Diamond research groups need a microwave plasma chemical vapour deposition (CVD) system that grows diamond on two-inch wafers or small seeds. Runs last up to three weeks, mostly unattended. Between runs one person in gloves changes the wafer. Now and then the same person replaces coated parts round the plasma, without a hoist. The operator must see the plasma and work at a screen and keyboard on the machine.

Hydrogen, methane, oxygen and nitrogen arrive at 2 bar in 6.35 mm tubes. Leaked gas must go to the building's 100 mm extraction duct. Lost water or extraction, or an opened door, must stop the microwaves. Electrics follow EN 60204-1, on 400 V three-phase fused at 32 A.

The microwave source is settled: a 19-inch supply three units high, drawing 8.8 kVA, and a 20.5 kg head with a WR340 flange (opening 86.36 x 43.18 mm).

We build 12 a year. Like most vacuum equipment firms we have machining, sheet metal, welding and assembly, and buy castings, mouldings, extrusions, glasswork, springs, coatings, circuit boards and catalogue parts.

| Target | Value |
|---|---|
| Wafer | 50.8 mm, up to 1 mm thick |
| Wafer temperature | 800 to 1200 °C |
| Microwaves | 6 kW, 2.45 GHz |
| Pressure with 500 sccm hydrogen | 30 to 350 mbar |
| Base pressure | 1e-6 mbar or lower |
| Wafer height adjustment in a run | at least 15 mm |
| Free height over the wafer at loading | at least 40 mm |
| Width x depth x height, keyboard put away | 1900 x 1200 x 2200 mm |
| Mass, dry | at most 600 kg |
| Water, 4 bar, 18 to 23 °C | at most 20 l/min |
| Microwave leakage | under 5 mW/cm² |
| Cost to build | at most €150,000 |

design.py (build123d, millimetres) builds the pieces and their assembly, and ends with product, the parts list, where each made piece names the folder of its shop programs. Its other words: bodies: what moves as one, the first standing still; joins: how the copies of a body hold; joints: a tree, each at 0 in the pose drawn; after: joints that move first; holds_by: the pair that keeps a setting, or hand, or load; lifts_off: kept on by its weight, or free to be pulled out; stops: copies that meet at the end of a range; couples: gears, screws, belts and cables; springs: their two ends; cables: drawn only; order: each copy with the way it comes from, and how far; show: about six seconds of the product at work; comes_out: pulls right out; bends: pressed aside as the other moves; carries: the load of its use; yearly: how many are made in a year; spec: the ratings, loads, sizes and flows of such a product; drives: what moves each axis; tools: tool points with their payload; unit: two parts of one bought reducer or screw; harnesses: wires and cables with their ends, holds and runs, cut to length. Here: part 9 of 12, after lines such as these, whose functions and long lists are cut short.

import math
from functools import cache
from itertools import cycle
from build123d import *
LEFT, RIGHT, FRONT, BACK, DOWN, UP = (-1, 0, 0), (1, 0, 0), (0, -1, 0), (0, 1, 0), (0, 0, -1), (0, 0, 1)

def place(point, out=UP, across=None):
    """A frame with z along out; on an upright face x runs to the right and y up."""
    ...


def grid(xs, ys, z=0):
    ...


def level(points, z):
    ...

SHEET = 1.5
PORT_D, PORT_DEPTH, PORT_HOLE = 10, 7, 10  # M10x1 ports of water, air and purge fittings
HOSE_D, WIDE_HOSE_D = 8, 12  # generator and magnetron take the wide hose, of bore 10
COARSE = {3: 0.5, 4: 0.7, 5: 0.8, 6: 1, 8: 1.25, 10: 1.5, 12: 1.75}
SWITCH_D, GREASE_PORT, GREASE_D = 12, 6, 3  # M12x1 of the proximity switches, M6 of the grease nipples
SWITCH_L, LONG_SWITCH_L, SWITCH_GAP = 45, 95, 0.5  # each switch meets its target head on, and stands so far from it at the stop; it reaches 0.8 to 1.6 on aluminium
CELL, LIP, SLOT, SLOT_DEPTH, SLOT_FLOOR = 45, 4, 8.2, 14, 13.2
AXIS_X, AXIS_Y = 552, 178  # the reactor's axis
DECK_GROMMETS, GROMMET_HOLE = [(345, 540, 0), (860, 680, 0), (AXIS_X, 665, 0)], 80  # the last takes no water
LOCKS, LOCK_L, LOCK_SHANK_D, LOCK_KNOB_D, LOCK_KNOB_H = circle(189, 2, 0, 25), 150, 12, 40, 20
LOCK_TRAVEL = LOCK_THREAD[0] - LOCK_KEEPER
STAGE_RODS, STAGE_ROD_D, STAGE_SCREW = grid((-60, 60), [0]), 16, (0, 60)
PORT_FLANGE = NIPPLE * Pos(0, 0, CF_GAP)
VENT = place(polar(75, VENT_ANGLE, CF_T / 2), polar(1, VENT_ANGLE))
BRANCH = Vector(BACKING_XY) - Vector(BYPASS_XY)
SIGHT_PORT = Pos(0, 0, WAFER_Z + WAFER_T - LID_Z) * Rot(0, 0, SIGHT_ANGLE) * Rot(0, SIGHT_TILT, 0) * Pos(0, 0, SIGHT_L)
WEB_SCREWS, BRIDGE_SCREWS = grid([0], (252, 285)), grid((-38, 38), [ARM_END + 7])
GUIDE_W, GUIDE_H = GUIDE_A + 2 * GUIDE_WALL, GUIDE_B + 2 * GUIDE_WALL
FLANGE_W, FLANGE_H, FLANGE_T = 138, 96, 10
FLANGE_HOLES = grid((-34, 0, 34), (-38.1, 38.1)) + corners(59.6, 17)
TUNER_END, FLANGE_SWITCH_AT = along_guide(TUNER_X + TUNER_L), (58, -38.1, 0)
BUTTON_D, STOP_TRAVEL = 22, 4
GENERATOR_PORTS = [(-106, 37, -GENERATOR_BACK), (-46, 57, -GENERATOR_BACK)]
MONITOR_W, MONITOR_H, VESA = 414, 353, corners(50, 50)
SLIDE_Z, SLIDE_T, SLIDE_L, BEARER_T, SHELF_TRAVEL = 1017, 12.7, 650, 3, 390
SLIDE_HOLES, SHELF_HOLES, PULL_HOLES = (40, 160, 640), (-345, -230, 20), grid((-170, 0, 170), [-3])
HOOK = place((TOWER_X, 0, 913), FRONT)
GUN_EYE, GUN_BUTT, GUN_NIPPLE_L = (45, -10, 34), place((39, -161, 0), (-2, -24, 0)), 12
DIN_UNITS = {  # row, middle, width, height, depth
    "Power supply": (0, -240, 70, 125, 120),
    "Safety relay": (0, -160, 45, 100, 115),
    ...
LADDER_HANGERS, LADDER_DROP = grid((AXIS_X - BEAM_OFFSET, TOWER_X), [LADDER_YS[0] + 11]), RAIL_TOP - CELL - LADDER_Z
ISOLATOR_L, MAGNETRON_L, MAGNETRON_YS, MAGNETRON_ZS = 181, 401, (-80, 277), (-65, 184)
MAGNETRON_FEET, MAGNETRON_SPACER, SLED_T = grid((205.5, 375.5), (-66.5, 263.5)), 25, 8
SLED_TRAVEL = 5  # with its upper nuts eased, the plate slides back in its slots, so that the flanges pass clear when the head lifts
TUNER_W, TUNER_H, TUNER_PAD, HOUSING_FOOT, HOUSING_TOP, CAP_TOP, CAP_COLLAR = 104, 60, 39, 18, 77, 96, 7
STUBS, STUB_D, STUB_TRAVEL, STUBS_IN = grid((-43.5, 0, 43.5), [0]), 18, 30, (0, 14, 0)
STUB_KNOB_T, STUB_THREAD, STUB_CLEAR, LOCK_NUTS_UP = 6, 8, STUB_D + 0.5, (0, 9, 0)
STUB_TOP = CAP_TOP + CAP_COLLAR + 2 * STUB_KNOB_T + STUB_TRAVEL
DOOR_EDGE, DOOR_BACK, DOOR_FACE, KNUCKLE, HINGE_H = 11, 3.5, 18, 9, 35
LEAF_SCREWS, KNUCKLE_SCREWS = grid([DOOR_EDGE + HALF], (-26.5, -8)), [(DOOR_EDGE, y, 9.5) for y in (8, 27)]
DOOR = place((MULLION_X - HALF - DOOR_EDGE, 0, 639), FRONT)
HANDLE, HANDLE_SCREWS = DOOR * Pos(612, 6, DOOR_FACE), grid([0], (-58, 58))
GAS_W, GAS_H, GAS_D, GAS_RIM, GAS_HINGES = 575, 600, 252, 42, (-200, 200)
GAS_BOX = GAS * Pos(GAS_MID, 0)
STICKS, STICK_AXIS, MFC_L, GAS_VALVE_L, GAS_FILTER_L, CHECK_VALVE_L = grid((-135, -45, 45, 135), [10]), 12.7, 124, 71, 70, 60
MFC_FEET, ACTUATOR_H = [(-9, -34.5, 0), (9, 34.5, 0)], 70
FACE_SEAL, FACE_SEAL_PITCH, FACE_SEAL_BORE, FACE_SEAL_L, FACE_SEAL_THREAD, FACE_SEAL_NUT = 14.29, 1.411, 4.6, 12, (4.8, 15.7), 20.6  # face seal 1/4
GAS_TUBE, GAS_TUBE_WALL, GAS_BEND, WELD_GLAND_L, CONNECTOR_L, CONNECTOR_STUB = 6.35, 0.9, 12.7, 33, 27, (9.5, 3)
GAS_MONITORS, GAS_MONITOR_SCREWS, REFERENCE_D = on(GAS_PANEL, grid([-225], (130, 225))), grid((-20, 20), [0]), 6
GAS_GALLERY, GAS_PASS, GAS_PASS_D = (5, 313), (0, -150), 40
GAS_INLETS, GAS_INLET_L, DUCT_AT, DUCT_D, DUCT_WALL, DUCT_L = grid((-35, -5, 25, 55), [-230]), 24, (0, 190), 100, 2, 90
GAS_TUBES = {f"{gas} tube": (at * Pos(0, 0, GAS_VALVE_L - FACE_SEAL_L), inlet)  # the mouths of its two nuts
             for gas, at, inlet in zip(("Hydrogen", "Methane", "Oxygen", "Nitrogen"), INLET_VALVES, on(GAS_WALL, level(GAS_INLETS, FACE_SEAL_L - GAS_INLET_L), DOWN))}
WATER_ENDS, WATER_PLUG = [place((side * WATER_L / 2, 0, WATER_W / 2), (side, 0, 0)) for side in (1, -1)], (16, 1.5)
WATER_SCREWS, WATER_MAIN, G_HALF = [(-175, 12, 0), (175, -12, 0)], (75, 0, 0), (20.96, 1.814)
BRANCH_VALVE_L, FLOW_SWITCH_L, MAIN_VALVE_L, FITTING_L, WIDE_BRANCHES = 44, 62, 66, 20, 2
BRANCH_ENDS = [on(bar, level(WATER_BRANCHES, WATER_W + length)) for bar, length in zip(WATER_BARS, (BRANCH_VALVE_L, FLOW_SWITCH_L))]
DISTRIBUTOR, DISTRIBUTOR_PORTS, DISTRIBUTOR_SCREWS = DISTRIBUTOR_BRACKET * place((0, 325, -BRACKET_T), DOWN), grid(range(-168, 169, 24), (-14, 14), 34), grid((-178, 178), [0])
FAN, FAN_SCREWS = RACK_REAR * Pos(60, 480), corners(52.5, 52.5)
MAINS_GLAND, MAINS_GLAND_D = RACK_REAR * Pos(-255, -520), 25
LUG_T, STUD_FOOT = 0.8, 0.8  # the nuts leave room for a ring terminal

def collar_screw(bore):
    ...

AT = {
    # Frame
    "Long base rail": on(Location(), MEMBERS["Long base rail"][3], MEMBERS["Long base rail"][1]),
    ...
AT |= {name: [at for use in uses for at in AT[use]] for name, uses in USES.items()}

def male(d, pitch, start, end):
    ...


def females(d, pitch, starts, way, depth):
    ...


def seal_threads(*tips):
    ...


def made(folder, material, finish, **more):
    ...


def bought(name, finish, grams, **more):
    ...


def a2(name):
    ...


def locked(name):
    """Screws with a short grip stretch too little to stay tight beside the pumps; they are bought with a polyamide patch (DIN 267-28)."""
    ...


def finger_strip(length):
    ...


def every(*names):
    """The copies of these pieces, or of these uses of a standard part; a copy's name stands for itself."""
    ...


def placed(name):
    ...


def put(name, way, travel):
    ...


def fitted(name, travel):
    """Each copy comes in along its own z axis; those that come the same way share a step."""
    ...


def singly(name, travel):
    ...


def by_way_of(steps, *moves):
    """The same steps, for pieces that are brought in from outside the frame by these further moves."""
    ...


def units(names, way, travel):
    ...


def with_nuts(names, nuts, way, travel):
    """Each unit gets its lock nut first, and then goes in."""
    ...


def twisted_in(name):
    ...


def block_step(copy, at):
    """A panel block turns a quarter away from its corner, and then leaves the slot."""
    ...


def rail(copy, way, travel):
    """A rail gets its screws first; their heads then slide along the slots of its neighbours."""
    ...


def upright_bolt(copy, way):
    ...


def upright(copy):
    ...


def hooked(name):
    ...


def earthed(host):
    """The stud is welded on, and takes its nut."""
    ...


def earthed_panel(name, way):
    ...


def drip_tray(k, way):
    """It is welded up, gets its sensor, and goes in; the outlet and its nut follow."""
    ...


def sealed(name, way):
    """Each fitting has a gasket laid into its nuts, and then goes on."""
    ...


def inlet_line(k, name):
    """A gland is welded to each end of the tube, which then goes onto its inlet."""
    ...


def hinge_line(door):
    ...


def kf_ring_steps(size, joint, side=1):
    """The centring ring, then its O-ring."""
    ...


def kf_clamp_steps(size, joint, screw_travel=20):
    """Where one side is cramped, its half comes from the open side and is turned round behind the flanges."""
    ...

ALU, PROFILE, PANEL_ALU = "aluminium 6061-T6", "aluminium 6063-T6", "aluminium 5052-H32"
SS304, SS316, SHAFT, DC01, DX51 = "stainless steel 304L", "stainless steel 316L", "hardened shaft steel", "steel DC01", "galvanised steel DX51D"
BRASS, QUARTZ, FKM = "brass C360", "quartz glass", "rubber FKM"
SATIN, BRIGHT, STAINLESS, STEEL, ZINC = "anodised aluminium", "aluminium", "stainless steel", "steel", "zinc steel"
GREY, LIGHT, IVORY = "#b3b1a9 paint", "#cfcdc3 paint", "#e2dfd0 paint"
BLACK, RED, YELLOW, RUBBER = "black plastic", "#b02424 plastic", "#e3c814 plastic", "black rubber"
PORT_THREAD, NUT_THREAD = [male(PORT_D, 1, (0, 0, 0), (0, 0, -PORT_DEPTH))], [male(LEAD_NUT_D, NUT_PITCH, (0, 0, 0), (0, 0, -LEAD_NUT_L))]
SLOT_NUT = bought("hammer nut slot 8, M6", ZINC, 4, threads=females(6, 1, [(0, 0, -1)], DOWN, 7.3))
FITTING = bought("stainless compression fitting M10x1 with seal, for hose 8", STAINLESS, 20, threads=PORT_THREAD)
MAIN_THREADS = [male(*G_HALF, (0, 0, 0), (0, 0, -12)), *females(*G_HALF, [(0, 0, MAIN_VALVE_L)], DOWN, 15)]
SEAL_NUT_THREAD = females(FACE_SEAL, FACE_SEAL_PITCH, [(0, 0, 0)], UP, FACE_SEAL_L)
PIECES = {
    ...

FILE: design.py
    "Gear grommet": bought("rubber grommet 60 x 2", RUBBER, 8, material="rubber EPDM"),
    "DIN rail": bought("top-hat rail 35 x 7.5 x 590", ZINC, 210),
    "Controller": bought("PLC with digital and analogue modules, 24 V 20 W", "#8e9294 plastic", 900, material="PC-ABS V0"),
    "Safety relay": bought("configurable two-channel safety relay 24 V, 13 inputs, 3 contacts of 6 A", "#8e9294 plastic", 300, material="PC-ABS V0"),
    "Stepper drive": bought("closed-loop stepper drive 24 V 4 A", "#8e9294 plastic", 280, material="PC-ABS V0"),
    "Power supply": bought("power supply 230 V to 24 V 20 A", "#8e9294 plastic", 1300, material="PC-ABS V0"),
    "Generator breaker": bought("circuit breaker 3-pole C16", "#8e9294 plastic", 360, material="PC-ABS V0"),
    "Fuse module": bought("electronic fuse module 24 V 20 A, 8 channels, adjustable to 16 A", "#8e9294 plastic", 260, material="PC-ABS V0"),
    "Terminal row": bought("terminal block, 30 ways with three clamps each, 4 mm2", "#8e9294 plastic", 340, material="PA6 V0"),
    "Earth terminals": bought("protective earth terminal block, 12 ways with two clamps each, 6 mm2", "#6fae3a plastic", 250, material="PA6 V0"),
    "Valve island": bought("pneumatic valve island, 10 x 3/2, 24 V 10 W", "#8e9294 plastic", 850, material="PC-ABS V0"),
    "Interlock board": made("interlock_board", "FR4", "green plastic"),
    "Wireway": bought("slotted wiring duct 60 x 60 x 596", "#8e9294 plastic", 180, material="PVC"),
    "Riser": bought("wiring duct 80 x 60 x 790", "#8e9294 plastic", 280, material="PVC"),
    "Wireway cover": bought("snap cover 60 for a wiring duct", "#8e9294 plastic", 100, material="PVC"),
    "Riser cover": bought("snap cover 80 for a wiring duct", "#8e9294 plastic", 160, material="PVC"),
    "Tray hanger": made("tray_hanger", "stainless steel 303", STAINLESS, threads=[male(6, 1, (0, 0, LADDER_DROP), (0, 0, LADDER_DROP + 10))]),
    "Cable tray": made("cable_tray", DX51, ZINC),
    "Hose guide": made("hose_guide", "acetal (POM)", BLACK),
    "Earth stud": bought("weld stud M6 x 12 with flange 14, for protective earth", "copper", 3, material="mild steel S235", threads=[male(6, 1, (0, 0, STUD_FOOT), (0, 0, 12))]),
    "Strip earth stud": bought("aluminium weld stud M6 x 12 with flange 14, for protective earth", BRIGHT, 1, material=PANEL_ALU, threads=[male(6, 1, (0, 0, STUD_FOOT), (0, 0, 12))]),
    "Tie mount": bought("clip-in cable tie mount for slot 8", BLACK, 3, material="PA6"),
    "Earth nut": {"bought": "ISO4032 M6"},
    "Earth screw": a2("ISO7380 M6x10"),
    # Keyboard shelf
    "Keyboard shelf": made("keyboard_shelf", DC01, LIGHT),
    "Shelf front": made("shelf_front", PANEL_ALU, LIGHT),
    "Shelf pull": made("shelf_pull", PROFILE, SATIN),
    "Outer slide": bought("telescopic ball slide 650", ZINC, 320, threads=females(4, 0.7, grid([0], SLIDE_HOLES), RIGHT, 3.5)),
    "Inner slide": bought("telescopic ball slide 650", ZINC, 380, threads=females(4, 0.7, grid([SLIDE_T], SHELF_HOLES), LEFT, 7)),
    "Left slide bearer": made("left_slide_bearer", PANEL_ALU, "#3a3a3a paint"),
    "Right slide bearer": made("right_slide_bearer", PANEL_ALU, "#3a3a3a paint"),
    "Slide screw": locked("ISO10642 M4x6"),
    "Keyboard": bought("keyboard 416 x 160, USB", BLACK, 550),
    "Mouse": bought("mouse, USB", BLACK, 90),
    # Rack front
    "Generator": bought("microwave generator 6 kW 2.45 GHz, 3U, 400 V 8.8 kVA", "#aeaca2 paint", 23000, threads=females(PORT_D, 1, GENERATOR_PORTS, UP, PORT_HOLE)),
    "Generator display": bought("microwave generator 6 kW 2.45 GHz, 3U, 400 V 8.8 kVA", "#3d4248 plastic", 30),
    "Generator knob": bought("microwave generator 6 kW 2.45 GHz, 3U, 400 V 8.8 kVA", BLACK, 20),
    "Generator switch": bought("microwave generator 6 kW 2.45 GHz, 3U, 400 V 8.8 kVA", BLACK, 2),
    "Generator elbow": bought("stainless swivel elbow M10x1 with seal, for hose 12", STAINLESS, 40, threads=PORT_THREAD),
    "Bottom rack panel": made("bottom_rack_panel", PANEL_ALU, GREY),
    "Computer panel": made("computer_panel", PANEL_ALU, GREY),
    "Lower blank panel": made("lower_blank_panel", PANEL_ALU, GREY),
    "Instrument panel": made("instrument_panel", PANEL_ALU, GREY),
    "Upper blank panel": made("upper_blank_panel", PANEL_ALU, GREY),
    "Monitor panel": made("monitor_panel", PANEL_ALU, GREY),
    "Switch strip": made("switch_strip", PANEL_ALU, GREY),
    "Monitor": bought("monitor 19 inch 5:4, VESA 100, 230 V 20 W", "#111416 plastic", 3200, threads=females(4, 0.7, VESA, UP, 10)),
    "Regulator plate": made("regulator_plate", PANEL_ALU, GREY),
    "Controller plate": made("controller_plate", PANEL_ALU, GREY),
    "Display plate": made("display_plate", PANEL_ALU, GREY),
    "Needle valve": bought("panel needle valve M12x1 with knob, stainless, for nitrogen and water", BLACK, 60, threads=[male(12, 1, (0, 0, 0), (0, 0, -13))]),
    "Controller key": bought("push button 12, 24 V", BLACK, 10, threads=[male(12, 1, (0, 0, 0), (0, 0, -13))]),
    "Key switch": bought("key switch 12, 24 V", "chrome", 30, threads=[male(12, 1, (0, 0, 0), (0, 0, -13))]),
    "Temperature controller": bought("panel controller 48 x 48, 24 V 5 W", "#1c232c plastic", 150, material="PC-ABS V0"),
    "Pyrometer display": bought("two-colour pyrometer for two heads with panel display 96 x 96, 475 to 1475 C, 24 V 6 W", BLACK, 450, material="PC-ABS V0"),
    "Display window": bought("two-colour pyrometer for two heads with panel display 96 x 96, 475 to 1475 C, 24 V 6 W", "#4a0d18 plastic", 3),
    "Reset button": bought("lit push button 22, amber, 24 V", "#d9900f plastic", 35, threads=[male(BUTTON_D, 1, (0, 0, 0), (0, 0, -13))]),
    "Start button": bought("lit push button 22, green, 24 V", "#0f7a52 plastic", 35, threads=[male(BUTTON_D, 1, (0, 0, 0), (0, 0, -13))]),
    "Stop button base": bought("latching emergency stop button 22 with two break contacts and plate 90", YELLOW, 60, threads=[male(BUTTON_D, 1, (0, 0, 0), (0, 0, -13))]),
    "Stop button": bought("latching emergency stop button 22 with two break contacts and plate 90", RED, 20),
    "Isolator base": bought("lockable rotary drive for an isolator, centre fixing 22", "#c79a2a plastic", 170, threads=[male(BUTTON_D, 1, (0, 0, 0), (0, 0, -13))]),
    "Isolator knob": bought("lockable rotary drive for an isolator, centre fixing 22", RED, 25),
    "Isolator body": bought("rotary isolator switch 4-pole 400 V 32 A with shrouded terminals", "#8e9294 plastic", 220, material="PA6-GF30 V0"),
    "Hook nut": bought("hammer nut slot 8, M3", ZINC, 4, threads=females(3, 0.5, [(0, 0, -1)], DOWN, 7.3)),
    "Gun hook": made("gun_hook", "stainless steel 304", STAINLESS, threads=[male(3, 0.5, (0, 0, 0), (0, 0, -SLOT_DEPTH))]),
    "Blow gun": bought("air blow gun with bent nozzle", "#1479c4 plastic", 120),
    "Gun nozzle": bought("air blow gun with bent nozzle", "chrome", 15),
    # Tuner
    "Tuner guide": made("tuner_guide", ALU, "#b4b4a8 paint"),
    "Tuner body": made("tuner_body", ALU, "#b4b4a8 paint"),
    "Stub housing": made("stub_housing", ALU, "#16306e paint"),
    "Tuning stub": made("tuning_stub", BRASS, "silver", threads=[male(8, 1, (0, 0, HOUSING_TOP), (0, 0, STUB_TOP))]),
    "Stub finger strip": finger_strip(65),
    "Stub bush": made("stub_bush", "PTFE", "white plastic"),
    "Switch flange": made("switch_flange", ALU, IVORY, threads=females(SWITCH_D, 1, [FLANGE_SWITCH_AT], DOWN, FLANGE_T)),
    "Guide gasket": bought("self-adhesive RF gasket 6 x 6, knitted Monel mesh over silicone foam", "nickel", 11, material="silicone foam"),
    "Stub cap": made("stub_cap", ALU, "black paint", threads=females(8, 1, STUBS, UP, CAP_TOP + CAP_COLLAR - HOUSING_TOP)),
    "Stub lock nut": made("stub_lock_nut", "stainless steel 303", STAINLESS, threads=females(8, 1, [(0, 0, 0)], UP, STUB_KNOB_T)),
    "Stub wheel": made("stub_wheel", "stainless steel 303", STAINLESS, threads=females(8, 1, [(0, 0, 0)], UP, STUB_KNOB_T)),
    "Wheel set screw": {"bought": "ISO4026 M3x10"},
    # Rack roof and magnetron head
    "Rack roof": made("rack_roof", ALU, SATIN),
    "Tower cover": made("tower_cover", DC01, LIGHT),
    "Jack stud": {"bought": "ROD M8x45"},
    "Magnetron plate": made("magnetron_plate", ALU, SATIN),
    "Magnetron head": bought("water-cooled magnetron head 6 kW 2.45 GHz with isolator, WR340", "#d8d5c8 paint", 15500, threads=females(6, 1, level(MAGNETRON_FEET, MAGNETRON_ZS[0]), UP, 14)),
    "Microwave isolator": bought("water-cooled magnetron head 6 kW 2.45 GHz with isolator, WR340", "#a9a89e paint", 4850, threads=females(6, 1, [(0, y, z) for y, z, _ in FLANGE_HOLES], RIGHT, 12)),
    "Load elbow": bought("water-cooled magnetron head 6 kW 2.45 GHz with isolator, WR340", "brass", 150),
    # Gas box
    "Gas box shell": made("gas_box_shell", DC01, GREY),
    "Gas box end": made("gas_box_end", DC01, GREY),
    "Exhaust spigot": made("exhaust_spigot", "mild steel S235", GREY),
    "Gas manifold": made("gas_manifold", SS316, STAINLESS),
    "Weld connector": bought("male weld connector 316L, face seal 1/4", STAINLESS, 25, material=SS316, threads=seal_threads(Pos(0, 0, CONNECTOR_L))),
    "Gas valve": bought("pneumatic diaphragm valve 316L, face seal 1/4, normally shut", STAINLESS, 260, threads=SEAL_NUT_THREAD + seal_threads(Pos(0, 0, GAS_VALVE_L))),
    "Flow controller": bought("mass flow controller 316L, face seal 1/4, 24 V 4 W", STAINLESS, 900,
                              threads=seal_threads(*[place((0, side * MFC_L / 2, STICK_AXIS), (0, side, 0)) for side in (-1, 1)]) + females(4, 0.7, MFC_FEET, UP, 8)),
    "Check valve": bought("check valve 316L, face seal 1/4, opens at 0.14 bar", STAINLESS, 100,
                          threads=females(FACE_SEAL, FACE_SEAL_PITCH, [(0, 0, 0), (0, 0, CHECK_VALVE_L - FACE_SEAL_L)], UP, FACE_SEAL_L)),
    "Gas filter": bought("in-line gas filter 316L, face seal 1/4", STAINLESS, 110, threads=SEAL_NUT_THREAD + seal_threads(Pos(0, 0, GAS_FILTER_L))),
    "Hydrogen tube": made("hydrogen_tube", SS316, STAINLESS),
    "Methane tube": made("methane_tube", SS316, STAINLESS),
    "Oxygen tube": made("oxygen_tube", SS316, STAINLESS),
    "Nitrogen tube": made("nitrogen_tube", SS316, STAINLESS),
    "Weld gland": bought("butt-weld gland with female nut 316L, face seal 1/4", STAINLESS, 32, material=SS316, threads=SEAL_NUT_THREAD),
    "Seal gasket": bought("nickel gasket, face seal 1/4", "nickel", 0.5, material="nickel alloy 200"),
    "Exhaust switch": bought("differential pressure switch 20 to 200 Pa, 24 V", "#8e9294 plastic", 120, threads=females(4, 0.7, GAS_MONITOR_SCREWS, UP, 10)),
    "Hydrogen sensor": bought("hydrogen detector with alarm contact, 24 V 2 W", "#8e9294 plastic", 150, threads=females(4, 0.7, GAS_MONITOR_SCREWS, UP, 10)),
    "Gas inlet": bought("bulkhead connector 316L, face seal 1/4 to tube butt weld", STAINLESS, 60,
                        threads=[male(FACE_SEAL, FACE_SEAL_PITCH, (0, 0, 0), (0, 0, FACE_SEAL_THREAD[0] - GAS_INLET_L))]),
    "Gas inlet nut": bought("bulkhead nut 9/16-18", STAINLESS, 6, threads=females(FACE_SEAL, FACE_SEAL_PITCH, [(0, 0, 0)], UP, 5)),
    "Gas door seal": bought("self-adhesive foam strip 8 x 5", RUBBER, 20, material="EPDM foam"),
    # Panels and services
    "Panel block": bought("twist-in panel fixing block, slot 8, with M6 nut", "#8e9294 plastic", 14, threads=females(6, 1, [(0, 0, 0)], DOWN, 14), material="PA6-GF30"),
    "Front panel": made("front_panel", DC01, GREY),
    "Bench rear panel": made("bench_rear_panel", DC01, GREY),
    "Pump hatch": made("pump_hatch", DC01, GREY),
    "Water manifold": made("water_manifold", ALU, SATIN),
    "Manifold plug": bought("sealing plug M16x1.5", STAINLESS, 20, threads=[male(*WATER_PLUG, (0, 0, 0), (0, 0, -10))]),
    "Water nipple": bought("hose nipple G1/2 for hose 16", STAINLESS, 65, threads=[male(*G_HALF, (0, 0, 0), (0, 0, -12))]),
    "Flow switch": bought("water flow switch M10x1 with reed contact, 24 V", "brass", 110, threads=PORT_THREAD + females(PORT_D, 1, [(0, 0, FLOW_SWITCH_L)], DOWN, PORT_HOLE)),
    "Branch valve": bought("regulating and shut-off valve for water M10x1 with seal and locking knob, Kv 0.6", "brass", 90, threads=PORT_THREAD + females(PORT_D, 1, [(0, 0, BRANCH_VALVE_L)], DOWN, PORT_HOLE)),
    "Supply valve": bought("solenoid water valve G1/2 with seal, normally shut, Kv 3, 24 V 8 W", "brass", 450, threads=MAIN_THREADS),
    "Return valve": bought("water check valve G1/2 with seal, Kv 3", "brass", 160, threads=MAIN_THREADS),
    "Wide fitting": bought("stainless compression fitting M10x1 with seal, for hose 12", STAINLESS, 30, threads=PORT_THREAD),
    "Tray drain": bought("flat-head tank outlet M12x1 with seal, for hose of bore 10", STAINLESS, 12, threads=[male(12, 1, (0, 0, 0), (0, 0, -12))]),
    "Service bulkhead": made("service_bulkhead", PANEL_ALU, BRIGHT),
    "Port bracket": made("port_bracket", PANEL_ALU, BRIGHT),
    "Distributor bracket": made("distributor_bracket", PANEL_ALU, BRIGHT),
    "Valve hatch": made("valve_hatch", DC01, GREY),
    "Drip tray": made("drip_tray", SS304, STAINLESS),
    "Drip tray end": made("drip_tray_end", SS304, STAINLESS),
    "Leak sensor": bought("self-adhesive water leak sensor, 24 V", "#8e9294 plastic", 25, material="ABS"),
    "Service port": bought("bulkhead union M12x1 for air, nitrogen, drain, pump exhaust and relief", STAINLESS, 35, threads=[male(12, 1, (0, 0, 0), (0, 0, -22))]),
    "Field distributor": bought("distribution box for 30 sensors and valves, M12, 24 V, with three master cables", "#8e9294 plastic", 750, threads=females(4, 0.7, DISTRIBUTOR_SCREWS, UP, 10)),
    "Rack rear panel": made("rack_rear_panel", DC01, GREY),
    "Rack fan": bought("fan 120 x 25, 24 V 5 W", BLACK, 180, threads=females(4, 0.7, FAN_SCREWS, DOWN, 25)),
    "Mains gland": bought("cable gland M25x1.5", BLACK, 25, threads=[male(MAINS_GLAND_D, 1.5, (0, 0, 0), (0, 0, -22))]),
    "Gland nut": bought("gland nut M25x1.5", BLACK, 5, threads=females(MAINS_GLAND_D, 1.5, [(0, 0, 0)], UP, 6)),
    "Left panel": made("left_panel", DC01, GREY),
    "Right panel": made("right_panel", DC01, GREY),
    "Front side cover": made("front_side_cover", DC01, GREY),
    "Rear side cover": made("rear_side_cover", DC01, GREY),
    "Recessed grip": bought("snap-in recessed grip 92 x 48", "#9c9b94 plastic", 20, material="ABS"),
    "Wing screw": bought("wing screw M6 x 10", "#4a4844 paint", 7, threads=[male(6, 1, (0, 0, 0), (0, 0, -10))]),
    # Doors
    "Door magnet": bought("magnetic door catch 40 N", BLACK, 40),
    "Door interlock": bought("coded safety interlock switch, 24 V", RED, 40),
    "Front door": made("front_door", DC01, GREY),
    "Door hinge knuckle": bought("lift-off hinge 70, zinc alloy", "black paint", 55, threads=females(4, 0.7, KNUCKLE_SCREWS, LEFT, 7)),
    "Door handle": bought("bow handle 116, M6", BLACK, 70, threads=females(6, 1, HANDLE_SCREWS, UP, 12), material="PA6-GF30"),
    "Door hinge leaf": bought("lift-off hinge 70, zinc alloy", "black paint", 90),
    "Gas box door": made("gas_box_door", DC01, GREY),
    "Gas door hinge knuckle": bought("raised lift-off hinge 70, zinc alloy", "black paint", 55, threads=females(4, 0.7, KNUCKLE_SCREWS, LEFT, 7)),
    "Latch housing": bought("quarter-turn cam latch with wing knob", BLACK, 50, threads=[male(BUTTON_D, 1, (0, 0, 0), (0, 0, -DOOR_FACE))]),
    "Latch knob": bought("quarter-turn cam latch with wing knob", BLACK, 35, threads=females(4, 0.7, [(0, 0, -DOOR_FACE - SHEET - 2.8)], UP, 9.8)),
    "Latch tongue": bought("cam tongue 32 for a quarter-turn latch", ZINC, 16),
    "Gas door hinge leaf": bought("raised lift-off hinge 70, zinc alloy", "black paint", 150),
    # Standard parts with several uses
    "Hammer nut": SLOT_NUT,
    "Cable grommet": bought("rubber grommet 80 x 8", RUBBER, 15, material="rubber EPDM"),
    "Stage stop": bought("slit shaft collar 16 x 36 x 10", STEEL, 60, threads=females(4, 0.7, [collar_screw(STAGE_ROD_D).position - (0, 4.75, 0)], FRONT, 12)),
    "Carriage bush": bought("sintered bronze bush 16 x 20 x 40", "bronze", 32),
    "Round spacer": bought("aluminium spacer 20 x 6.6 x 25", BRIGHT, 19),
    "Ring nut": bought("ring nut M22x1", BLACK, 3, threads=females(BUTTON_D, 1, [(0, 0, 0)], UP, 6)),
    "Bearing outer ring": {"bought": "BEARING 6200"},
    "Bearing inner ring": {"bought": "BEARING 6200"},
    "Coupling": bought("clamp coupling 22 x 30, bores 8", BRIGHT, 30),
    "Water elbow": bought("stainless swivel elbow M10x1 with seal, for hose 8", STAINLESS, 40, threads=PORT_THREAD),
    "Limit switch": bought("inductive proximity switch M12 x 95, 24 V", STAINLESS, 40, threads=[male(SWITCH_D, 1, (0, 0, LONG_SWITCH_L), (0, 0, 0))]),
    "Interlock switch": bought("inductive safety switch M12 x 45, 24 V", STAINLESS, 25, threads=[male(SWITCH_D, 1, (0, 0, SWITCH_L), (0, 0, 0))]),
    "Clinch nut": {"bought": "CLINCH M5"},
    "Star knob": bought("star knob 32, M6 x 8", BLACK, 15, threads=[male(6, 1, (0, 0, 0), (0, 0, -8))]),
    "Small O-ring": {"bought": "ORING 11x1.5", "material": FKM},
    "Jack nut": {"bought": "ISO4032 M8"},
    "M12 panel nut": bought("panel nut M12x1", ZINC, 2, threads=females(12, 1, [(0, 0, 0)], UP, 3)),
    "M4x12 cap screw": a2("ISO4762 M4x12"),
    "M4x20 cap screw": a2("ISO4762 M4x20"),
    "M5x12 cap screw": locked("ISO4762 M5x12"),
    "M5x16 cap screw": a2("ISO4762 M5x16"),
    "Motor screw": a2("ISO4762 M5x65"),
    "M6x16 cap screw": locked("ISO4762 M6x16"),
    "M6x20 cap screw": a2("ISO4762 M6x20"),
    "M6x25 cap screw": a2("ISO4762 M6x25"),
    "M6x30 cap screw": a2("ISO4762 M6x30"),
    "M6x45 cap screw": a2("ISO4762 M6x45"),
    "M8x25 cap screw": a2("ISO4762 M8x25"),
    "M8x30 cap screw": a2("ISO4762 M8x30"),
    "M8x35 cap screw": a2("ISO4762 M8x35"),
    "M8x50 cap screw": a2("ISO4762 M8x50"),
    "M6x16 countersunk screw": a2("ISO10642 M6x16"),
    "M3x6 button screw": locked("ISO7380 M3x6"),
    "M4x8 button screw": locked("ISO7380 M4x8"),
    "M4x10 button screw": a2("ISO7380 M4x10"),
    "M5x10 button screw": locked("ISO7380 M5x10"),
    "M5x20 button screw": a2("ISO7380 M5x20"),
    "M6x10 button screw": locked("ISO7380 M6x10"),
    "M6x12 button screw": locked("ISO7380 M6x12"),
    "Compression fitting": FITTING,
    "M5x25 cap screw": a2("ISO4762 M5x25"),
    "M6x35 cap screw": a2("ISO4762 M6x35"),
    "M5x10 set screw": {"bought": "ISO4026 M5x10"},
    "M5 nut": a2("ISO7040 M5"),
    "Panel grommet": bought("rubber grommet 40 x 1.5", RUBBER, 3, material="rubber EPDM"),
    "Two-pole breaker": bought("circuit breaker 2-pole D6", "#8e9294 plastic", 240, material="PC-ABS V0"),
    "Contactor": bought("contactor 3-pole 25 A with mirror contact, coil 24 V", "#8e9294 plastic", 500, material="PC-ABS V0"),
}

ORDER = [
    *rail("Long base rail-1", UP, 100),
    *rail("Middle base rail-1", LEFT, 900),
    *rail("Cross base rail-1", LEFT, 500),
    *rail("Cross base rail-2", LEFT, 300),
    *rail("Long base rail-2", RIGHT, 900),
    *put("Left post", UP, 200),
    *put("Right tower post", UP, 200),
    *put("Right rear post", UP, 200),
    *rail("Cross base rail-3", UP, 1000),
    *rail("Cross base rail-4", UP, 1900),
    *upright("Left tower post-1"),
    *upright("Middle rear post-1"),
    *upright("Door mullion-1"),
    *rail("Deck beam-1", UP, 900),
    *upright("Side mullion-1"),
    *rail("Roof rail-1", UP, 500),
    *rail("Roof rail-2", UP, 500),
    *rail("Rear roof rail-1", UP, 100),
    *rail("Tower rail-1", UP, 100),
    *rail("Bench rail-1", UP, 900),
    *rail("Bench rail-2", UP, 500),
    *rail("Deck beam-2", LEFT, 750),
    *rail("Deck beam-3", LEFT, 500),
    *put("Left top rail", FRONT, 950),
    *[upright_bolt(copy, UP) for copy in every("Left post", "Door mullion", "Side mullion")],
    *fitted("End cap", 30),
    *twisted_in("Foot plate nut"),
    *fitted("Foot plate", 30),
    *fitted("Foot plate screw", 26),
    *with_nuts(["Levelling foot", "Foot spindle"], "Foot lock nut", DOWN, 80),
    *[block_step(copy, at) for copy, at in placed("Panel block")],
    *singly("Tie mount", 15),
    *twisted_in("Deck nut"),
    *twisted_in("Base nut"),
    *put("Deck", UP, 850),
    *fitted("Deck screw", 26),
    *fitted("Deck grommet", 30),
    {"put": ["Jar blower-1"], "path": [[0, 0, -120], [0, 300, 0]]},
    *fitted("Blower screw", 26),
    *put("Post slot cover", LEFT, 20),
    *put("Tower slot cover", LEFT, 20),
    {"group": "base weldment", "steps": [
        {"put": ["Reactor base-1"]},
        *put("Base water ring", DOWN, 20),
        *fitted("Thread insert", 20),
    ]},
    {"put": ["@base weldment"], "from": UP, "travel": 850},
    *fitted("Base screw", 50),
    *fitted("Guide pin", 30),
    *fitted("Base fitting", 30),
    *put("Gas adapter", BACK, 30),
    *sealed("Final valve", BACK),
    *sealed("Reactor gland", BACK),
    *put("Gas ring", UP, 60),
    *put("Jar O-ring", UP, 60),
    *put("Jar pad", UP, 60),
    *put("Bell jar", UP, 60),
    *put("Jar cushion ring", UP, 150),
    *put("Jar clamp", UP, 150),
    *fitted("Jar clamp screw", 35),
    *put("Cavity finger strip", UP, 150),
    *units(["Pyrometer arm foot", "Pyrometer arm link"], RIGHT, 30),
    {"group": "stage", "steps": [
        {"put": ["Bottom flange-1"]},
        *put("Neck O-ring", DOWN, 20),
        {"group": "bellows weldment", "steps": [
            {"put": ["Bellows collar-1"]},
            *put("Stage bellows", UP, 30),
            *put("Bellows neck", UP, 30),
        ]},
        {"put": ["@bellows weldment"], "from": DOWN, "travel": 40},
        *fitted("Neck screw", 26),
        {"group": "stage weldment", "steps": [
            {"put": ["Stage stem-1"]},
            *put("Stage head", UP, 20),
            {"group": "stage roof", "steps": [{"put": ["Stage cap-1"]}, *put("Stage baffle", DOWN, 20)]},
            {"put": ["@stage roof"], "from": UP, "travel": 20},
            *put("Collar O-ring", DOWN, 90),
        ]},
        {"put": ["@stage weldment"], "from": UP, "travel": 180},
        *put("Bottom O-ring", UP, 200),
        *put("Short post", UP, 30),
        {"group": "short plate", "steps": [{"put": ["Lower short-1"]}, *put("Stage finger strip", UP, 20), *put("Finger strip", UP, 20)]},
        {"put": ["@short plate"], "from": UP, "travel": 60},
        *fitted("Lower short screw", 26),
        *put("Stage tube", UP, 50),
        *put("Stage rod", DOWN, 40),
        *put("Upper stage stop", DOWN, 160),
        *fitted("Upper stage stop screw", 22),
        *put("Stage yoke", DOWN, 140),
        *put("Stage bushing", DOWN, 140),
        *put("Stage nut", UP, 35),
        *put("Screw wiper-1", UP, 20),
        *put("Stage nut set screw", BACK, 30),
        *fitted("Collar screw", 45),
        *put("Stem O-ring", DOWN, 80),
        {"group": "stage water union", "steps": [
            {"put": ["Stage union-1"]},
            *put("Stage feed tube", UP, 60),
        ]},
        {"put": ["@stage water union"], "from": DOWN, "travel": 400},
        *fitted("Stage fitting", 30),
        *put("Stage lead screw", DOWN, 160),
        *put("Lower stage stop", DOWN, 120),
        *fitted("Lower stage stop screw", 22),
        *put("Lock screw", DOWN, 200),
        {"group": "lift arm", "steps": [{"put": ["Lift arm-1"]}, *put("Lock switch", DOWN, 50), *fitted("Lock switch nut", 40)]},
        {"put": ["@lift arm"], "from": DOWN, "travel": 50},
        *fitted("Stage rod screw", 40),
        *units(["Stage bearing outer ring", "Stage bearing inner ring"], DOWN, 40),
        *put("Bearing lock nut-1", DOWN, 40),
        *put("Stage coupling", DOWN, 40),
        *put("Motor spacer-1", DOWN, 50),
        *units(["Stage motor case", "Stage motor shaft"], DOWN, 40),
        *fitted("Stage motor screw", 75),
        *put("Stage home switch", DOWN, 110),
        *put("Home switch nut", DOWN, 30),
        *put("Holder spacer", UP, 20),
        *put("Substrate holder", UP, 20),
        *put("Substrate", UP, 20),
    ]},
    {"group": "loading lift", "steps": [
        {"put": ["Lift carriage-1"]},
        *put("Lift bushing", UP, 100),
        *put("Lift nut", DOWN, 90),
        *put("Screw wiper-2", UP, 20),
        *put("Nut key screw", FRONT, 30),
        *put("Lift lead screw", DOWN, 320),
        *put("Lift rod", DOWN, 320),
        *put("Lift stop", DOWN, 60),
        *fitted("Lift stop screw", 22),
        *put("Lift foot plate", DOWN, 50),
        *units(["Lower lift bearing outer ring", "Lower lift bearing inner ring"], DOWN, 40),
        *units(["Upper lift bearing outer ring", "Upper lift bearing inner ring"], UP, 40),
        *put("Lift back plate", BACK, 50),
        *put("Bearing spring-1", UP, 20),
        *put("Lift top plate", UP, 280),
        *fitted("Lift rod screw", 40),
        *fitted("Lift back screw", 35),
        *put("Bearing lock nut-2", DOWN, 40),
        *put("Lift coupling", DOWN, 40),
        *put("Motor spacer-2", DOWN, 50),
        *units(["Lift motor case", "Lift motor shaft"], DOWN, 40),
        *fitted("Lift motor screw", 75),
        *put("Lower limit switch", DOWN, 40),
        *put("Upper limit switch", UP, 90),
        *fitted("Limit switch nut", 30),
    ]},
    *twisted_in("Lift hanger nut"),

    {"put": ["@loading lift"], "path": [[0, 0, -30], [0, -450, 0]]},
    *fitted("Lift hanger screw", 35),
    {"put": ["@stage"], "path": [[0, 0, -260], [0, -450, 0]]},
    *singly("Lift arm screw", 140),
    *by_way_of(put("Angled grease nipple-1", BACK, 7), [-90, 0, 0]),
    *by_way_of(put("Angled grease nipple-2", FRONT, 7), [-90, 0, 0]),
    *put("Conduit bracket", RIGHT, 30),
    *fitted("Conduit bracket screw", 22),
    *twisted_in("Conduit hanger nut"),
    *put("Conduit hanger", DOWN, 30),
    *fitted("Conduit hanger screw", 22),
    *fitted("Conduit gland", 40),
    *fitted("Conduit gland nut", 40),
    {"group": "pump block and gate", "steps": [
        {"put": ["Pump block-1"]},
        *put("Block flange", LEFT, 30),
        *put("Gauge nipple", FRONT, 30),
        *put("KF16 stub-2", UP, 30),
        *put("KF25 stub-2", BACK, 30),
        *put("ISO ring-1", LEFT, 30),
        *put("ISO O-ring-1", LEFT, 30),
        *units(["Gate valve case", "Gate valve plate", "Gate pilot valve"], LEFT, 40),
        *fitted("Gate valve screw", 130),
        *fitted("Block O-ring", 30),
    ]},
    {"put": ["@pump block and gate"], "from": LEFT, "travel": 450},
    *fitted("Pump block screw", 120),
    *put("CF gasket", FRONT, 30),
    {"group": "port flange weldment", "steps": [
        {"put": ["Port flange-1"]},
        *put("KF16 stub-1", FRONT, 30),
        *put("KF25 stub-1", FRONT, 30),
    ]},
    {"put": ["@port flange weldment"], "from": FRONT, "travel": 100},
    *fitted("CF bolt", 45),
    *fitted("Port O-ring", 15),
    *put("Vent valve", Plane(PORT_FLANGE * VENT).z_dir, 30),
    *put("Purge valve", UP, 30),
    *put("Relief valve", BACK, 20),
    *put("ISO ring-2", LEFT, 30),
    *put("ISO O-ring-2", LEFT, 30),
    *units(["Turbopump case", "Turbopump rotor"], LEFT, 250),
    *hooked("Tapped claw"),
    *hooked("Plain claw"),
    *singly("Claw screw", 42),
    *fitted("Turbo fitting", 30),
    *kf_ring_steps(25, "cathode"),
    *put("Cold cathode gauge", FRONT, 30),
    *kf_clamp_steps(25, "cathode"),
    *kf_ring_steps(16, "pirani"),
    *units(["Pirani gauge", "Pirani plug"], FRONT, 60),
    *kf_clamp_steps(16, "pirani", 40),
    *kf_ring_steps(16, "capacitance"),
    *put("Capacitance gauge", UP, 30),
    *kf_clamp_steps(16, "capacitance"),
    *kf_ring_steps(25, "bypass"),
    *put("Bypass valve", BACK, 30),
    *kf_clamp_steps(25, "bypass"),
    *kf_ring_steps(25, "spool"),
    {"group": "spool weldment", "steps": [
        {"put": ["Bypass spool-1"]},
        *singly("KF25 weld flange", 20)[:2],
    ]},
    {"put": ["@spool weldment"], "from": DOWN, "travel": 120},
    *kf_clamp_steps(25, "spool"),
    *kf_ring_steps(25, "throttle"),
    *units(["Throttle case", "Throttle needle"], DOWN, 40),
    *kf_clamp_steps(25, "throttle"),
    *kf_ring_steps(25, "foreline"),
    {"group": "foreline weldment", "steps": [
        {"put": ["Foreline-1"]},
        *singly("KF25 weld flange", 20)[2:],
        *put("Backing pipe", BRANCH.normalized(), 30),
        *put("KF16 stub-3", UP, 30),
    ]},
    {"put": ["@foreline weldment"], "from": DOWN, "travel": 200},
    *kf_clamp_steps(25, "foreline"),
    *kf_ring_steps(16, "backing pipe"),
    *put("Backing valve", UP, 30),
    *kf_clamp_steps(16, "backing pipe"),
    *kf_ring_steps(16, "backing valve"),
    *kf_ring_steps(16, "turbo"),
    *put("Backing hose", UP, 30),
    *kf_clamp_steps(16, "turbo"),
    *kf_clamp_steps(16, "backing valve"),
    *kf_ring_steps(25, "hose"),
    *put("Foreline hose", DOWN, 30),
    *kf_clamp_steps(25, "hose"),
    *kf_ring_steps(25, "dry pump", -1),
    *twisted_in("Pump tray nut"),
    {"group": "dry pump on its tray", "steps": [
        {"put": ["Pump tray-1"]},
        *put("Dry pump", UP, 30),
        *fitted("Dry pump screw", 26),
    ]},
    {"put": ["@dry pump on its tray"], "path": [[0, 10, 0], [0, 0, 20], [0, 400, 0]]},
    *fitted("Pump tray screw", 22),
    *kf_clamp_steps(25, "dry pump"),
    *put("Pyrometer post", UP, 30),
    *put("Pyrometer rest", UP, 30),
    *fitted("Pyrometer rest screw", 22),
    *put("Pyrometer head-1", UP, 30),
    # Built under the press: an anvil reaches through the foot's bore to the lower inner ring, and then to the screw's end, so that no ball takes the force
    {"group": "column drive", "steps": [
        {"put": ["Column foot-1"]},
        *units(["Lower column bearing outer ring", "Lower column bearing inner ring"], UP, 40),
        *put("Column lead screw", UP, 40),
        *put("Column rod", UP, 40),
        {"group": "lower carriage", "steps": [
            {"put": ["Lower carriage-1"]},
            *put("Lower carriage bush", DOWN, 50),
            *put("Column nut", DOWN, 40),
            *put("Screw wiper-3", DOWN, 20),
            *put("Column nut set screw", FRONT, 30),
        ]},
        {"put": ["@lower carriage"], "from": UP, "travel": 460},
        {"group": "upper carriage", "steps": [{"put": ["Upper carriage-1"]}, *put("Upper carriage bush", UP, 50)]},
        {"put": ["@upper carriage"], "from": UP, "travel": 300},
        *units(["Upper column bearing outer ring", "Upper column bearing inner ring"], UP, 80),
    ]},
    {"put": ["@column drive"], "from": UP, "travel": 60},
    *put("Column", BACK, 60),
    *put("Column backing plate", DOWN, 60),
    *fitted("Column foot screw", 110),
    *put("Portal post", BACK, 60),
    *fitted("Portal foot screw", 110),
    *put("Portal bar", BACK, 60),
    *fitted("Portal bar screw", 45),
    *fitted("Column back screw", 40),
    *fitted("Portal cap", 30),
    *put("Instrument arm", LEFT, 60),
    *fitted("Instrument arm screw", 40),
    *put("Instrument knob", UP, 30),
    {"group": "head switch", "steps": [{"put": ["Switch bracket-1"]}, *put("Head switch", UP, 50), *fitted("Head switch nut", 40)]},
    {"put": ["@head switch"], "from": BACK, "travel": 30},
    *fitted("Switch bracket screw", 22),
    {"group": "cavity", "steps": [
        {"put": ["Cavity lid-1"]},
        *put("Lid water ring", DOWN, 20),
        {"group": "top short", "steps": [{"put": ["Top short-1"]}, *put("Coax finger strip", UP, 20), *put("Top finger strip", UP, 20)]},
        {"put": ["@top short"], "from": DOWN, "travel": 90},
        *fitted("Draw screw", 30),
        *fitted("Push screw", 30),
        {"group": "cavity wall", "steps": [
            {"put": ["Cavity wall-1"]},
            *fitted("Lid dowel", 20),
        ]},
        {"put": ["@cavity wall"], "from": DOWN, "travel": 20},
        *fitted("Lid screw", 90),
        *[{"put": [copy], "from": Plane(at).x_dir, "travel": 40} for copy, at in placed("Window screen")],
        *fitted("Screen screw", 16),
        *fitted("Lid elbow", 30),
        {"group": "air hood", "steps": [{"put": ["Air hood-1"]}, *put("Air switch", RIGHT, 20)]},
        {"put": ["@air hood"], "from": UP, "travel": 30},
        *fitted("Hood screw", 50),
        *put("Pyrometer head-2", Plane(SIGHT_PORT).z_dir, 30),
        *put("Light sensor", UP, 30),
        *put("Lid arm", BACK, 40),
        *fitted("Lid arm screw", 45),
        *put("Head web", UP, 30),
        *fitted("Web screw", 40),
        {"group": "transition", "steps": [
            {"put": ["Transition guide-1"]},
            *put("Plain guide flange-1", RIGHT, 30),
            *put("Tapped guide flange-1", LEFT, 30),
            *fitted("Coax boss", 30),
            {"group": "lower coax", "steps": [{"put": ["Lower coax-1"]}, *put("Probe spacer", UP, 20)]},
            {"put": ["@lower coax"], "from": DOWN, "travel": 30},
            *put("Upper coax", UP, 30),
            *fitted("Coax screw", 22),
            *put("Probe", UP, 260),
            *put("Probe lock nut", UP, 60),
            {"group": "probe water union", "steps": [
                {"put": ["Probe union-1"]},
                *put("Probe O-ring", DOWN, 30),
                *put("Probe feed tube", DOWN, 50),
            ]},
            {"put": ["@probe water union"], "from": UP, "travel": 290},
            *fitted("Probe fitting", 30),
            *put("Bleed elbow", UP, 30),
        ]},
        {"put": ["@transition"], "from": UP, "travel": 120},
        *put("Head bridge", UP, 30),
        {"put": every("Bridge screw")[:len(WEB_SCREWS)], "from": UP, "travel": 26},
        *fitted("Guide hanger screw", 26),
    ]},
    {"put": ["@cavity"], "from": UP, "travel": 620},
    *[{"put": every(name), "path": [[0, -40, 0], [0, 0, -90], [100, 0, 0]]} for name in ("Carriage screw", "Grease nipple")],  # up through the lid arm's pocket
    {"put": every("Bridge screw")[len(WEB_SCREWS):], "from": UP, "travel": 26},
    *put("Bearing spring-2", UP, 80),
    *put("Column head", UP, 80),
    *fitted("Column head screw", 40),
    *put("Handwheel", UP, 40),
    *put("Handwheel set screw", BACK, 30),
    {"group": "sliding short", "steps": [
        {"put": ["Short guide-1"]},
        *put("Plain guide flange-2", RIGHT, 30),
        *put("Short end plate", LEFT, 30),
        *put("Stop boss", BACK, 30),
        *put("Short bush", LEFT, 30),
        {"group": "spindle", "steps": [
            {"put": ["Short spindle-1"]},
            *put("Spindle clip-1", BACK, 30),
        ]},
        {"put": ["@spindle"], "from": RIGHT, "travel": 320},
        *put("Spindle clip-2", BACK, 30),
        *put("Short knob", LEFT, 30),
        *put("Knob set screw", UP, 20),
        {"group": "plunger", "steps": [
            {"put": ["Short plunger-1"]},
            *fitted("Plunger pad", 15),
        ]},
        {"put": ["@plunger"], "from": RIGHT, "travel": 190},
        *fitted("Plunger stop screw", 22),
    ]},
    {"put": ["@sliding short"], "from": LEFT, "travel": 60},
    *fitted("Short flange screw", 30),
    *twisted_in("Rack bar nut"),
    *put("Left rack bar", FRONT, 60),
    *put("Right rack bar", FRONT, 60),
    *put("Rear left rack bar", BACK, 60),
    *put("Middle rack bar", FRONT, 60),
    *put("Rear middle rack bar", BACK, 60),
    *fitted("Rack bar screw", 30),
    *fitted("Middle bar bolt", 60),
    *put("Rack tray", FRONT, 900),
    *fitted("Rack tray grommet", 20),
    *fitted("Rack tray screw", 20),
    *drip_tray(2, BACK),
    *put("Computer", FRONT, 400),
    *fitted("Computer screw", 18),
    {"group": "gear plate", "steps": [
        {"put": ["Gear plate-1"]},
        *fitted("Board standoff", 30),
        *fitted("DIN rail nut", 10),
        *earthed("Gear plate-1"),
    ]},
    {"put": ["@gear plate"], "path": [[4, 0, 0], [0, 950, 0]]},
    *singly("Gear plate screw", 20),
    *fitted("Gear grommet", 30),
    *fitted("DIN rail", 30),
    *fitted("DIN rail screw", 16),
    *[step for name in DIN_UNITS for step in put(name, RIGHT, 30)],
    *put("Interlock board", RIGHT, 30),
    *fitted("Board screw", 16),
    *twisted_in("Tray hanger nut"),
    *put("Tray hanger", DOWN, 20),
    {"group": "cable tray", "steps": [
        {"put": ["Cable tray-1"]},
        *put("Hose guide", FRONT, 20),
        *fitted("Hose guide screw", 25),
        *fitted("Hose guide nut", 20),
    ]},
    {"put": ["@cable tray"], "path": [[0, 0, -60], [-1520, 0, 0]]},
    {"put": every("Tray spacer"), "path": [[-100, 0, 0], [0, 120, 0]]},
    *put("Tray spacer screw", FRONT, 45),
    *fitted("Cable tray screw", 22),
    *twisted_in("Earth slot nut"),
    *singly("Earth screw", 20)[:-1],
    *by_way_of(singly("Earth screw", 20)[-1:], [-80, 0, 0], [0, -120, 0]),
    {"group": "keyboard shelf", "steps": [
        {"put": ["Keyboard shelf-1"]},
        *put("Shelf front", FRONT, 30),
        *put("Shelf pull", FRONT, 30),
        *fitted("Pull screw", 20),
        *[{"put": [f"{member} slide-{k}" for member in ("Outer", "Inner")], "from": way, "travel": 40} for k, way in ((1, LEFT), (2, RIGHT))],
        *fitted("Shelf screw", 18),
        *put("Left slide bearer", LEFT, 30),
        *put("Right slide bearer", RIGHT, 30),
        *fitted("Slide screw", 16),
    ]},
    {"put": ["@keyboard shelf"], "from": FRONT, "travel": 920},
    *fitted("Bearer screw", 20),
    *put("Keyboard", UP, 30),
    *put("Mouse", UP, 30),
    *units(["Generator", "Generator display", "Generator knob", "Generator switch"], FRONT, 700),
    *singly("Generator elbow", 20),
    *put("Bottom rack panel", FRONT, 30),
    *put("Computer panel", FRONT, 30),
    *put("Lower blank panel", FRONT, 30),
    *put("Instrument panel", FRONT, 30),
    *put("Upper blank panel", FRONT, 30),
    *put("Monitor panel", FRONT, 30),
    *fitted("Rack screw", 22),
    *earthed_panel("Switch strip", FRONT),
    *fitted("Strip screw", 22),
    *put("Monitor", FRONT, 30),
    *fitted("Monitor screw", 20),
    *put("Regulator plate", FRONT, 30),
    *put("Controller plate", FRONT, 30),
    *put("Display plate", FRONT, 30),
    *fitted("Nitrogen valve", 60),
    *put("Controller key", FRONT, 60),
    *put("Key switch", FRONT, 60),
    *put("Small panel nut", BACK, 45),
    *put("Temperature controller", FRONT, 110),
    *units(["Pyrometer display", "Display window"], FRONT, 130),
    *put("Reset button", FRONT, 60),
    *put("Start button", FRONT, 60),
    *units(["Stop button base", "Stop button"], FRONT, 70),
    *units(["Isolator base", "Isolator knob"], FRONT, 80),
    *put("Button nut", BACK, 65),
    *put("Isolator body", BACK, 30),
    *fitted("Wireway", 30),
    *fitted("Riser", 30),
    *fitted("Wireway screw", 70),
    *fitted("Air outlet", 30),
    {"put": ["Hook nut-1"], "turn": {"at": HOOK.position, "axis": FRONT, "angle": 90}, "from": FRONT, "travel": 20},
    *put("Gun hook", FRONT, 30),
    {"put": every("Blow gun", "Gun nozzle"), "path": [[0, 0, 5], [0, -50, 0]]},
    {"group": "tuner", "steps": [
        {"put": ["Tuner guide-1"]},
        *put("Tuner body", UP, 70),
        *put("Tapped guide flange-2", LEFT, 30),
        *put("Switch flange", RIGHT, 30),
        *put("Guide gasket", RIGHT, 20),
        *put("Flange switch", LEFT, 20),
        *fitted("Flange switch nut", 45),
        *fitted("Stub finger strip", 30),
        *fitted("Stub bush", 30),
        *put("Stub housing", UP, 30),
        *fitted("Stub housing screw", 30),
        *put("Tuning stub", UP, 90),
        *put("Stub cap", UP, 90),
        *put("Stub lock nut", UP, 60),
        *fitted("Stub wheel", 30),
        *fitted("Wheel set screw", 20),
        *fitted("Stub cap screw", 90),
    ]},
    {"put": ["@tuner"], "from": RIGHT, "travel": 20},
    *[{"put": [copy], "path": [[-30, 0, 0], [0, 20, 0]] if at.position.Y > AXIS_Y + GUIDE_W / 2 else [[-30, 0, 0]]} for copy, at in placed("Tuner flange screw")],
    *twisted_in("Roof nut"),
    *put("Rack roof", UP, 450),
    *fitted("Roof screw", 26),
    *put("Roof grommet", UP, 30),
    *twisted_in("Cover nut"),
    *earthed_panel("Tower cover", BACK),
    *fitted("Cover screw", 70),
    *fitted("Jack stud", 30),
    *put("Lower jack nut", UP, 50),
    {"group": "magnetron on its plate", "steps": [
        {"put": ["Magnetron plate-1"]},
        *put("Earth knob", UP, 30),
        *fitted("Magnetron spacer", 30),
        *units(["Magnetron head", "Microwave isolator", "Load elbow"], UP, 40),
        *fitted("Magnetron screw", 55),
    ]},
    {"put": ["@magnetron on its plate"], "path": [[SLED_TRAVEL - 1, 0, 0], [0, 0, 450]]},
    *put("Upper jack nut", UP, 20),
    *singly("Isolator flange screw", 24),
    *twisted_in("Gas box nut"),
    {"group": "gas box", "steps": [
        {"put": ["Gas box shell-1"]},
        *put("Gas box end-1", DOWN, 50),
        *put("Gas box end-2", UP, 50),
        *put("Exhaust spigot", BACK, 30),
        *earthed("Gas box end-2"),
        *earthed("Gas box shell-1"),
        *fitted("Gas inlet", 35),
        *put("Gas inlet nut", FRONT, 40),
        *[step for k, name in enumerate(GAS_TUBES) for step in inlet_line(k, name)],
        *[{"put": [copy], "path": [[-150, 0, 0], [0, -50, 0], [-130, 0, 0]]} for copy in every("Exhaust switch", "Hydrogen sensor")],
        {"group": "gas sticks", "steps": [
            {"put": ["Gas manifold-1"]},
            *fitted("Weld connector", 15),
            *sealed("Check valve", DOWN),
            *sealed("Outlet valve", DOWN),
            *put("Flow controller", DOWN, 30),
            *sealed("Gas filter", DOWN),
            *sealed("Inlet valve", DOWN),
            *sealed("Manifold gland", FRONT),
        ]},
        {"put": ["@gas sticks"], "path": [[0, 0, 15], [-280, 0, 0]]},
        *fitted("Gas stick screw", 18),
        *put("Gas door switch", LEFT, 50),
        *[{"put": [copy], "path": path} for copy, path in zip(every("Gas door switch nut"), ([[-35, 0, 0]], [[35, 0, 0], [0, 50, 0], [-80, 0, 0]]))],
    ]},
    {"put": ["@gas box"], "path": [[0, -100, 0], [-280, 0, 0]]},
    *singly("Gas box screw", 40),
    *fitted("Gas box grommet", 30),
    *put("Gas door seal", LEFT, 30),
    *twisted_in("Front panel nut"),
    *put("Front panel", FRONT, 50),
    *fitted("Front panel screw", 20),
    *twisted_in("Bulkhead nut"),
    {"group": "service bulkhead", "steps": [
        {"put": ["Service bulkhead-1"]},
        *fitted("Valve hatch nut", 10),
        *drip_tray(1, FRONT),
        *fitted("Drip tray screw", 20),
        *fitted("Drip tray nut", 20),
        *fitted("Water manifold", 50),
        *fitted("Water manifold screw", 20),
        *fitted("Manifold plug", 30),
        *put("Supply valve", BACK, 30),
        *put("Return valve", BACK, 30),
        *fitted("Water nipple", 30),
        *fitted("Branch valve", 30),
        *fitted("Flow switch", 30),
        *fitted("Wide fitting", 30),
        *fitted("Branch fitting", 30),
        *fitted("Bleed valve", 50),
        *fitted("Bleed valve nut", 45),
    ]},
    {"put": ["@service bulkhead"], "from": BACK, "travel": 190},
    *put("Port bracket", BACK, 50),
    {"group": "distributor", "steps": [{"put": ["Distributor bracket-1"]}, *put("Field distributor", FRONT, 50), *fitted("Distributor screw", 18)]},
    {"put": ["@distributor"], "from": BACK, "travel": 60},
    *fitted("Bulkhead screw", 16)[:1],
    *by_way_of(fitted("Bulkhead screw", 16)[1:2], [230, 0, 0], [0, -40, 0], [0, 0, -280], [0, 120, 0]),
    *by_way_of(fitted("Bulkhead screw", 16)[2:], [0, -40, 0], [0, 0, -130], [0, 120, 0]),
    *fitted("Service port", 30),
    *put("Service port nut", FRONT, 40),
    {"group": "rear panel", "steps": [
        {"put": ["Bench rear panel-1"]},
        *earthed("Bench rear panel-1"),
        *fitted("Hatch nut", 10),
        *fitted("Valve grommet", 20),
    ]},
    {"put": ["@rear panel"], "from": BACK, "travel": 190},
    *put("Valve hatch", BACK, 120),
    *fitted("Valve hatch screw", 20),
    *put("Pump hatch", BACK, 30),
    *fitted("Hatch screw", 20),
    {"group": "fan panel", "steps": [
        {"put": ["Rack rear panel-1"]},
        *earthed("Rack rear panel-1"),
        *put("Rack fan", FRONT, 30),
        *fitted("Fan screw", 20),
        *put("Mains gland", BACK, 30),
        *put("Gland nut", FRONT, 40),
    ]},
    {"put": ["@fan panel"], "from": BACK, "travel": 60},
    *put("Left panel", LEFT, 30),
    *fitted("Wireway cover", 20),
    *fitted("Riser cover", 20),
    *earthed_panel("Right panel", RIGHT),
    *earthed_panel("Front side cover", LEFT),
    *earthed_panel("Rear side cover", LEFT),
    *put("Recessed grip", LEFT, 30),
    *fitted("Panel screw", 22),
    *fitted("Wing screw", 30),
    *twisted_in("Hinge nut"),
    *twisted_in("Catch nut"),
    *put("Door magnet", LEFT, 30),
    *put("Door interlock", LEFT, 30),
    *fitted("Catch screw", 26),
    {"group": "front door", "steps": [
        {"put": ["Front door-1"]},
        *earthed("Front door-1"),
        *fitted("Door hinge knuckle", 30),
        *fitted("Door knuckle screw", 18),
        *put("Door handle", FRONT, 30),
        *fitted("Handle screw", 22),
    ]},
    *fitted("Door hinge leaf", 30),
    *fitted("Door leaf screw", 22),
    {"put": ["@front door"], "turn": {"at": hinge_line(DOOR), "axis": DOWN, "angle": 90}, "path": [[0, 0, 25], [0, -100, 0]]},
    {"group": "gas door", "steps": [
        {"put": ["Gas box door-1"]},
        *earthed("Gas box door-1"),
        *fitted("Gas door hinge knuckle", 30),
        *fitted("Gas door knuckle screw", 18),
        *units(["Latch housing", "Latch knob"], LEFT, 40),
        *put("Latch nut", RIGHT, 40),
        *put("Latch tongue", RIGHT, 20),
        *fitted("Latch screw", 18),
    ]},
    {"put": ["@gas door"], "path": [[0, 20, 0], [-100, 0, 0]]},
    *put("Gas door hinge leaf", DOWN, 30),
    *fitted("Gas door leaf screw", 26),
]

UNSCREWED = (21 + SLED_TRAVEL) * 360
FLANGE_OPEN = {f"flange screw {k + 1}": UNSCREWED for k in range(len(FLANGE_HOLES))}
LOCK_TURNS = LOCK_TRAVEL / COARSE[8] * 360
UNLOCKED = {f"lock screw {k + 1}": LOCK_TURNS for k in range(len(LOCKS))}


# ======== Water hoses, gas tubes and ducting
def laid(d, finish, *way, bend=3):
    """A line from corner to corner, bent to so many diameters where there is room. A body's name gives the following corners to that body."""
    body, spots = "frame", []
    for item in way:
        if isinstance(item, str):
            body = item
        else:
            spots.append((body, Vector(item)))
    legs = [b - a for (_, a), (_, b) in zip(spots, spots[1:])]
    ways = [leg.normalized() for leg in legs]
    wanted = [0, *[max(bend * d * math.tan(math.radians(a.get_angle(b)) / 2), d) for a, b in zip(ways, ways[1:])], 0]
    share = [min(1, (leg.length - 1) / max(a + b, 1)) for leg, a, b in zip(legs, wanted, wanted[1:])]
    through = [[*spots[0], ways[0]]]
    for k, (body, corner) in enumerate(spots[1:-1]):
        reach = wanted[k + 1] * min(share[k:k + 2])
        through += [[body, corner - ways[k] * reach, ways[k]], [body, corner + ways[k + 1] * reach, ways[k + 1]]]
    return {"d": d, "finish": finish, "through": [*through, [*spots[-1], ways[-1]]]}


def hose(*way, d=8, finish="#e6d51c plastic"):
    return laid(d, finish, *way, bend=10)


def mouth(name, k, z, straight):
    """The end of a fitting, and a corner straight ahead of it."""
    return [(AT[name][k] * Pos(0, 0, along)).position for along in (z, z + straight)]


def elbow(name, k, straight):
    return [(AT[name][k] * Pos(23 + along, 0, 29)).position for along in (0, straight)]


def branch(k, side, y):
    """From the front through the hose guide into a branch of the water supply (side 0) or return (side 1)."""
    end = (BRANCH_ENDS[side][k] * Pos(0, 0, FITTING_L)).position
    return [(end.X, y, end.Z), end]


def deck_hole(k, i, j, top, low=1000):
    """Down through a grommet of the deck, in its place i, j."""
    x, y, _ = DECK_GROMMETS[k]
    return [(x + 10 * i, y + 10 * j, z) for z in (top, low)]


def blow_gun_hose():
    """Straight from the gun, then coiled round a hanging bow, then straight to the outlet."""
    y, coil_r, turns = -30, 15, 30
    bow = Spline((1006, y, 216), (1036, y, 157), (1083, y, 137), (1134, y, 165), (1146, y, 234), (1138, y, 314))
    coil = []
    for k in range(4 * turns + 1):
        middle, ahead = bow @ (k / 4 / turns), bow % (k / 4 / turns)
        out = ahead.cross(Vector(BACK)).rotate(Axis((0, 0, 0), ahead), 90 * k)
        coil.append(["frame", middle + out * coil_r, (ahead.cross(out) * 2 * math.pi * coil_r + ahead * bow.length / turns).normalized()])
    tail = laid(HOSE_D, AIR_BLUE, (HOOK * Pos(GUN_EYE) * GUN_BUTT * Pos(0, 0, GUN_NIPPLE_L)).position, (1046, y, 590), (1000, y, 400), (992, y, 290), (1008, y, 245), bend=50)
    lead = laid(HOSE_D, AIR_BLUE, (1110, y, 322), (1090, y - 8, 374), *mouth("Air outlet", 0, 20, 28)[::-1], bend=25)
    return {**tail, "through": tail["through"] + coil + lead["through"]}


LEAD_GREY, LEAD_WHITE, AIR_BLUE, ORANGE = "#6d7073 plastic", "#dedcd2 plastic", "#1558b8 plastic", "#d9701a plastic"
GAS_TOP = (GAS_BOX * Pos(GAS_PASS[0], GAS_H / 2, GAS_PASS[1])).position
